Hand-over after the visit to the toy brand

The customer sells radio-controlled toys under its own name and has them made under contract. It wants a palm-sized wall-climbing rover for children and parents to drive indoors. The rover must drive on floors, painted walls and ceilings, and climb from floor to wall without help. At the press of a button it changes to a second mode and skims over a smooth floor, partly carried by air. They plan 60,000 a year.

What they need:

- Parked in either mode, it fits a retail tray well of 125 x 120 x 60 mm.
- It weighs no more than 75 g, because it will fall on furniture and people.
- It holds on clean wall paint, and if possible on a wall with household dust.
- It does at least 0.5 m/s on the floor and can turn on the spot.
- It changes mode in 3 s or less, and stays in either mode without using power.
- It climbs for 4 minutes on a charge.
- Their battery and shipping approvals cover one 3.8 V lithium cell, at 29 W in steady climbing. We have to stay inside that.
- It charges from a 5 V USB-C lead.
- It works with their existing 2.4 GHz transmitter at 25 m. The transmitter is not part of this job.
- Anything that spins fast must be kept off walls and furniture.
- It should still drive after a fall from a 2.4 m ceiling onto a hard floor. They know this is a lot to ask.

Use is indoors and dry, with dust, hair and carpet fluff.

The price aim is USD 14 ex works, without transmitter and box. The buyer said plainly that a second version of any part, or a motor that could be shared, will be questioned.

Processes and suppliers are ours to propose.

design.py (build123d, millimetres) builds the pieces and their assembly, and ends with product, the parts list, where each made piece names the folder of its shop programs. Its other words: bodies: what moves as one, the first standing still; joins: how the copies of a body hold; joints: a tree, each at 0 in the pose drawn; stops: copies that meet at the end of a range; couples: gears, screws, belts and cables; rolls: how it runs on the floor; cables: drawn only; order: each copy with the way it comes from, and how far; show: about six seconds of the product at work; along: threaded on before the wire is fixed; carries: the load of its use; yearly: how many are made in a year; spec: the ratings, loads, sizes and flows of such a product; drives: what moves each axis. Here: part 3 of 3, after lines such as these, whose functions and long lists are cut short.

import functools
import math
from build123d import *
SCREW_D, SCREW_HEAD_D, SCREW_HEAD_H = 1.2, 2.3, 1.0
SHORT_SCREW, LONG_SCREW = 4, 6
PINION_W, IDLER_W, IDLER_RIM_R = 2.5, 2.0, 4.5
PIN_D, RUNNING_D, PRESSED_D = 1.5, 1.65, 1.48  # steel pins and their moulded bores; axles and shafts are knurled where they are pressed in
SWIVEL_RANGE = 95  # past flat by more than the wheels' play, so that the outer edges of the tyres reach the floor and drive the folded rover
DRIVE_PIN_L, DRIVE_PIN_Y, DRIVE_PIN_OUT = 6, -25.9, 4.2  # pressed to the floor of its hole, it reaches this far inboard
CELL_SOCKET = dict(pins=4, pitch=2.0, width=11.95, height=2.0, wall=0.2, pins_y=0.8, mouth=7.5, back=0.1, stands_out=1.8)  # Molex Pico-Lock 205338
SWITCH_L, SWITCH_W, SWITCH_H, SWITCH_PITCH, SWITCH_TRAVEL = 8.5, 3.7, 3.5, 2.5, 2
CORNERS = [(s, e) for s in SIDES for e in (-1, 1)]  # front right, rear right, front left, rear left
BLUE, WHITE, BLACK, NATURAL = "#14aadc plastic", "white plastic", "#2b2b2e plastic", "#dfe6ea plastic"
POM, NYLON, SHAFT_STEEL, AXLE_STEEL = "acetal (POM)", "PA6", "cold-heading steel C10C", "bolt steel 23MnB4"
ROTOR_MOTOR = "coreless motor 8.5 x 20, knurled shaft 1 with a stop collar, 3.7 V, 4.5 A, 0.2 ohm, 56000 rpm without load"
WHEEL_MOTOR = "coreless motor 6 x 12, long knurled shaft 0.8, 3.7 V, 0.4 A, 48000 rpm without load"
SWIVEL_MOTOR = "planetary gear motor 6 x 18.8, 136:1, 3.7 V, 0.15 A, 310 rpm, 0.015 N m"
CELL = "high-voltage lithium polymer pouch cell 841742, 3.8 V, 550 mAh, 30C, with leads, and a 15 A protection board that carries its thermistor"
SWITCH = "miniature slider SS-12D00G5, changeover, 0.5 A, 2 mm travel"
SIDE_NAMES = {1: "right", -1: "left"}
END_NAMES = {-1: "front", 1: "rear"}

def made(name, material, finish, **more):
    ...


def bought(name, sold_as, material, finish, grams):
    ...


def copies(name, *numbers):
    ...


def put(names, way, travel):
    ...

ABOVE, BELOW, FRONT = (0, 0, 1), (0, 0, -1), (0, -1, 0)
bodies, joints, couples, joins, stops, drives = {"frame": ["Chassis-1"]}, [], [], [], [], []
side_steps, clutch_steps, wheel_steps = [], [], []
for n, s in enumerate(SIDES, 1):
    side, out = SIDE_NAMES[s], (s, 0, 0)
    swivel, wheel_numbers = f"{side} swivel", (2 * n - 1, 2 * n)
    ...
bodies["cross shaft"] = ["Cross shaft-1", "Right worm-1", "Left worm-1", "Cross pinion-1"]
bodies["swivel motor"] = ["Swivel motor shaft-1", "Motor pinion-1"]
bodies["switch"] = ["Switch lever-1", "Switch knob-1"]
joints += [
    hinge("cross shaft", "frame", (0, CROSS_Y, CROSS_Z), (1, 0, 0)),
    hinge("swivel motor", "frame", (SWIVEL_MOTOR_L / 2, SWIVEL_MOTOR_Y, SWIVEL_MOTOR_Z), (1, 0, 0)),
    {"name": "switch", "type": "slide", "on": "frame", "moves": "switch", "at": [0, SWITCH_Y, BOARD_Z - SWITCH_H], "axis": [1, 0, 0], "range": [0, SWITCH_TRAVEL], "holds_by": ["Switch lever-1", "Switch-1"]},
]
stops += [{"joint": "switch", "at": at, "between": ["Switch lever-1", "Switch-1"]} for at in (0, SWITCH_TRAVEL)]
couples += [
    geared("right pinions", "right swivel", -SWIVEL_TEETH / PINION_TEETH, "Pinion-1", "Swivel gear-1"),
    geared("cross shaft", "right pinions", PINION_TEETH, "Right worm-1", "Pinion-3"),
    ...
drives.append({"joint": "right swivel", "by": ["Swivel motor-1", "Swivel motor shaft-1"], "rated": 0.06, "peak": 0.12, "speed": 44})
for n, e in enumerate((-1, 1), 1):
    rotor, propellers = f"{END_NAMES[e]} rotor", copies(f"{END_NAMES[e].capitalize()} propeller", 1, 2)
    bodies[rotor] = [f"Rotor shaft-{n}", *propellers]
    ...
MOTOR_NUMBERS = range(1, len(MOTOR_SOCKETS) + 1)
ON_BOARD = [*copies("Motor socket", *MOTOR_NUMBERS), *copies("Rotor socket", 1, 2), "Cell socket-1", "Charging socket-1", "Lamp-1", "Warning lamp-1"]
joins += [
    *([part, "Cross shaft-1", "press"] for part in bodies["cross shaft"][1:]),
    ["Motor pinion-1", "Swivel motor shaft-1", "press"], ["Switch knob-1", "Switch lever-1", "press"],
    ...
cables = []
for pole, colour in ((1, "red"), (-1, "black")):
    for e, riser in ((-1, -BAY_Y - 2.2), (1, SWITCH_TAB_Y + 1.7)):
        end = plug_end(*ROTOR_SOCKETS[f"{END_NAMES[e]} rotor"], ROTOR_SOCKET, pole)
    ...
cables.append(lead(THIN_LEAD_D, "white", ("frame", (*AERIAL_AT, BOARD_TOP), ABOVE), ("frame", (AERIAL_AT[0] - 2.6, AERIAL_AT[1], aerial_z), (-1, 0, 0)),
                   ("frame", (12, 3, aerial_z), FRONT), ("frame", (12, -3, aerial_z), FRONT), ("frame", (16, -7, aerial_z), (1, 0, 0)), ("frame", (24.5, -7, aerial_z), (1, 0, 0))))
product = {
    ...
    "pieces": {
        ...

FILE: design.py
        **made("Side frame", NYLON, BLUE), **made("Gear cover", NYLON, BLUE), **made("Wheel carrier", NYLON, BLUE), **made("Wheel", NYLON, WHITE), **made("Tyre", "foam", "black foam"),
        **made("Swivel gear", POM, NATURAL), **made("Clutch hub", NYLON, NATURAL), **made("Worm wheel", NYLON, NATURAL), **made("Idler", POM, NATURAL),
        **made("Pinion", NYLON, BLUE), **made("Cross pinion", NYLON, BLUE), **made("Motor pinion", POM, BLUE), **made("Motor worm", POM, NATURAL), **made("Right worm", POM, BLUE), **made("Left worm", POM, BLUE),
        **made("Axle pin", AXLE_STEEL, "nickel"), **made("Pinion shaft", SHAFT_STEEL, "nickel"), **made("Cross shaft", SHAFT_STEEL, "nickel"),
        **made("Front propeller", "PP", WHITE), **made("Rear propeller", "PP", WHITE),
        **made("Switch knob", "ABS", "#c8262c plastic"), **made("Cell pad", "foam", "black foam"), **made("Motor pad", "foam", "black foam"),
        **made("Cell shield", "PC", "clear"), **made("Board", "FR4", "green"),
        **bought("Rotor motor", ROTOR_MOTOR, "steel, nickel plated", "nickel", 4.9), **bought("Rotor shaft", ROTOR_MOTOR, "stainless steel", "steel", 0.2),
        **bought("Wheel motor", WHEEL_MOTOR, "steel, nickel plated", "nickel", 1.33), **bought("Wheel motor shaft", WHEEL_MOTOR, "stainless steel", "steel", 0.07),
        **bought("Swivel motor", SWIVEL_MOTOR, "steel, nickel plated", "nickel", 1.2), **bought("Swivel motor shaft", SWIVEL_MOTOR, "acetal", "black plastic", 0.05),
        **bought("Cell", CELL, "foil pouch, lithium polymer", "silver foil", 11.8), **bought("Cell end", CELL, "circuit board under polyimide tape", "yellow tape", 0.7),
        **bought("Switch", SWITCH, "zinc steel", "zinc steel", 0.24), **bought("Switch lever", SWITCH, "acetal", "black plastic", 0.04),
        **bought("Motor socket", "2-pin header 1.2 mm, 3 A, Molex Pico-EZmate 78171-0002", "PA66", "black plastic", 0.03),
        **bought("Motor plug", "2-pin plug 1.2 mm, 3 A, keyed, Molex Pico-EZmate 78172-0002", "PA66", "black plastic", 0.02),
        **bought("Rotor socket", "2-pin header 2.2 mm, 5 A, top entry", "PA66", "black plastic", 0.07),
        **bought("Rotor plug", "2-pin plug 2.2 mm, 5 A, keyed", "PA66", "black plastic", 0.05),
        **bought("Cell socket", "4-pin header 2.0 mm, 6 A a contact, right angle, Molex Pico-Lock 205338-0004", "PA66", "black plastic", 0.22),
        **bought("Cell plug", "4-pin plug 2.0 mm, 6 A a contact, keyed, Molex Pico-Lock 205341-0204", "PBT", "black plastic", 0.17),
        **bought("Charging socket", "USB-C receptacle GCT USB4125, 6 pins, 5 V", "stainless steel", "steel", 0.4),
        **bought("Lamp", "orange light-emitting diode, 3 mm, 2 V, 20 mA, leads cropped", "epoxy", "orange plastic", 0.06),
        **bought("Warning lamp", "red light-emitting diode, rectangular 2 x 5 x 7, 2 V, 20 mA, leads cropped", "epoxy", "#c8262c plastic", 0.1),
        "Drive pin": {"bought": f"ISO2338 {PIN_D}x{DRIVE_PIN_L}"},
        "Short screw": {"bought": f"TAPPING {SCREW_D}x{SHORT_SCREW}", "finish": "blackened steel"},
        "Long screw": {"bought": f"TAPPING {SCREW_D}x{LONG_SCREW}", "finish": "blackened steel"},
    },
    "bodies": bodies,
    "joins": joins,
    "joints": joints,
    "stops": stops,
    "couples": couples,
    "drives": drives,
    "rolls": {"along": list(FRONT), "wheels": [[f"{END_NAMES[e]} {SIDE_NAMES[s]} wheel", f"Tyre-{k}"] for k, (s, e) in enumerate(CORNERS, 1)]},
    "cables": cables,
    "carries": [{"on": copies("Rotor motor", 1, 2), "newtons": 1.02}],  # the thrust at the current limit
    "order": [
        {"put": ["Chassis-1"]},
        *(put([f"Rotor motor-{n}", f"Rotor shaft-{n}"], ABOVE, 25) for n in (1, 2)),
        put("Cell pad-1", ABOVE, 22), put(["Cell-1", "Cell end-1"], ABOVE, 22), put("Cell shield-1", ABOVE, 14),
        {"group": "cross shaft", "steps": [{"put": ["Cross shaft-1"]}, put("Cross pinion-1", (1, 0, 0), 18), put("Right worm-1", (1, 0, 0), 10), put("Left worm-1", (-1, 0, 0), 10)]},
        put("@cross shaft", ABOVE, 15),
        {"group": "swivel motor", "steps": [{"put": ["Swivel motor-1", "Swivel motor shaft-1"]}, put("Motor pinion-1", (1, 0, 0), 6)]},
        {"put": ["@swivel motor"], "path": [[-PINION_W - 0.3, 0, 0], [0, 0, 12]]},
        *side_steps,
        put(copies("Bearing cap", 1, 2, 3, 4), BELOW, 10), put(copies("Long screw", *range(9, 17)), BELOW, 10),
        {"group": "board", "steps": [{"put": ["Board-1"]}, put(ON_BOARD, ABOVE, 10), put(["Switch-1", "Switch lever-1"], BELOW, 10), put("Switch knob-1", BELOW, 8)]},
        put("@board", ABOVE, 25), put(copies("Short screw", 9, 10), ABOVE, 12),
        put(copies("Motor plug", *MOTOR_NUMBERS) + copies("Rotor plug", 1, 2), ABOVE, 12), {"put": ["Cell plug-1"], "path": [[0, CELL_SOCKET["mouth"] - 0.8, 0], [0, 0, 12]]},
        put("Swivel cover-1", ABOVE, 12), put(copies("Short screw", 5, 6, 7, 8), ABOVE, 10),
        *clutch_steps,
        put("Deck-1", ABOVE, 8), put(copies("Short screw", 11, 12), ABOVE, 8),
        *wheel_steps,
        *(put(f"{end} propeller-{n}", ABOVE, 14) for end in ("Front", "Rear") for n in (1, 2)),
        put("Cage-1", ABOVE, 25), put(copies("Short screw", 1, 2, 3, 4), ABOVE, 22),
    ],
    "show": [
        {"light": True, "move": {"switch": SWITCH_TRAVEL}, "seconds": 0.3},
        {"move": {"front rotor": 1440, "rear rotor": -1440, "roll": 160}, "seconds": 1.8, "steady": True},
        {"move": {"front rotor": 2160, "rear rotor": -2160, "roll": 40}, "seconds": 1, "steady": True},
        {"move": {"front rotor": 720, "rear rotor": -720, "right swivel": SWIVEL_RANGE}, "seconds": 2},
        {"move": {"front rotor": -720, "rear rotor": 720, "right swivel": 0}, "seconds": 2},
    ],
    "spec": {"grams": 62, "size": [106, 111, None], "volts": 3.8, "watts": 29, "run_hours": 0.067},
}
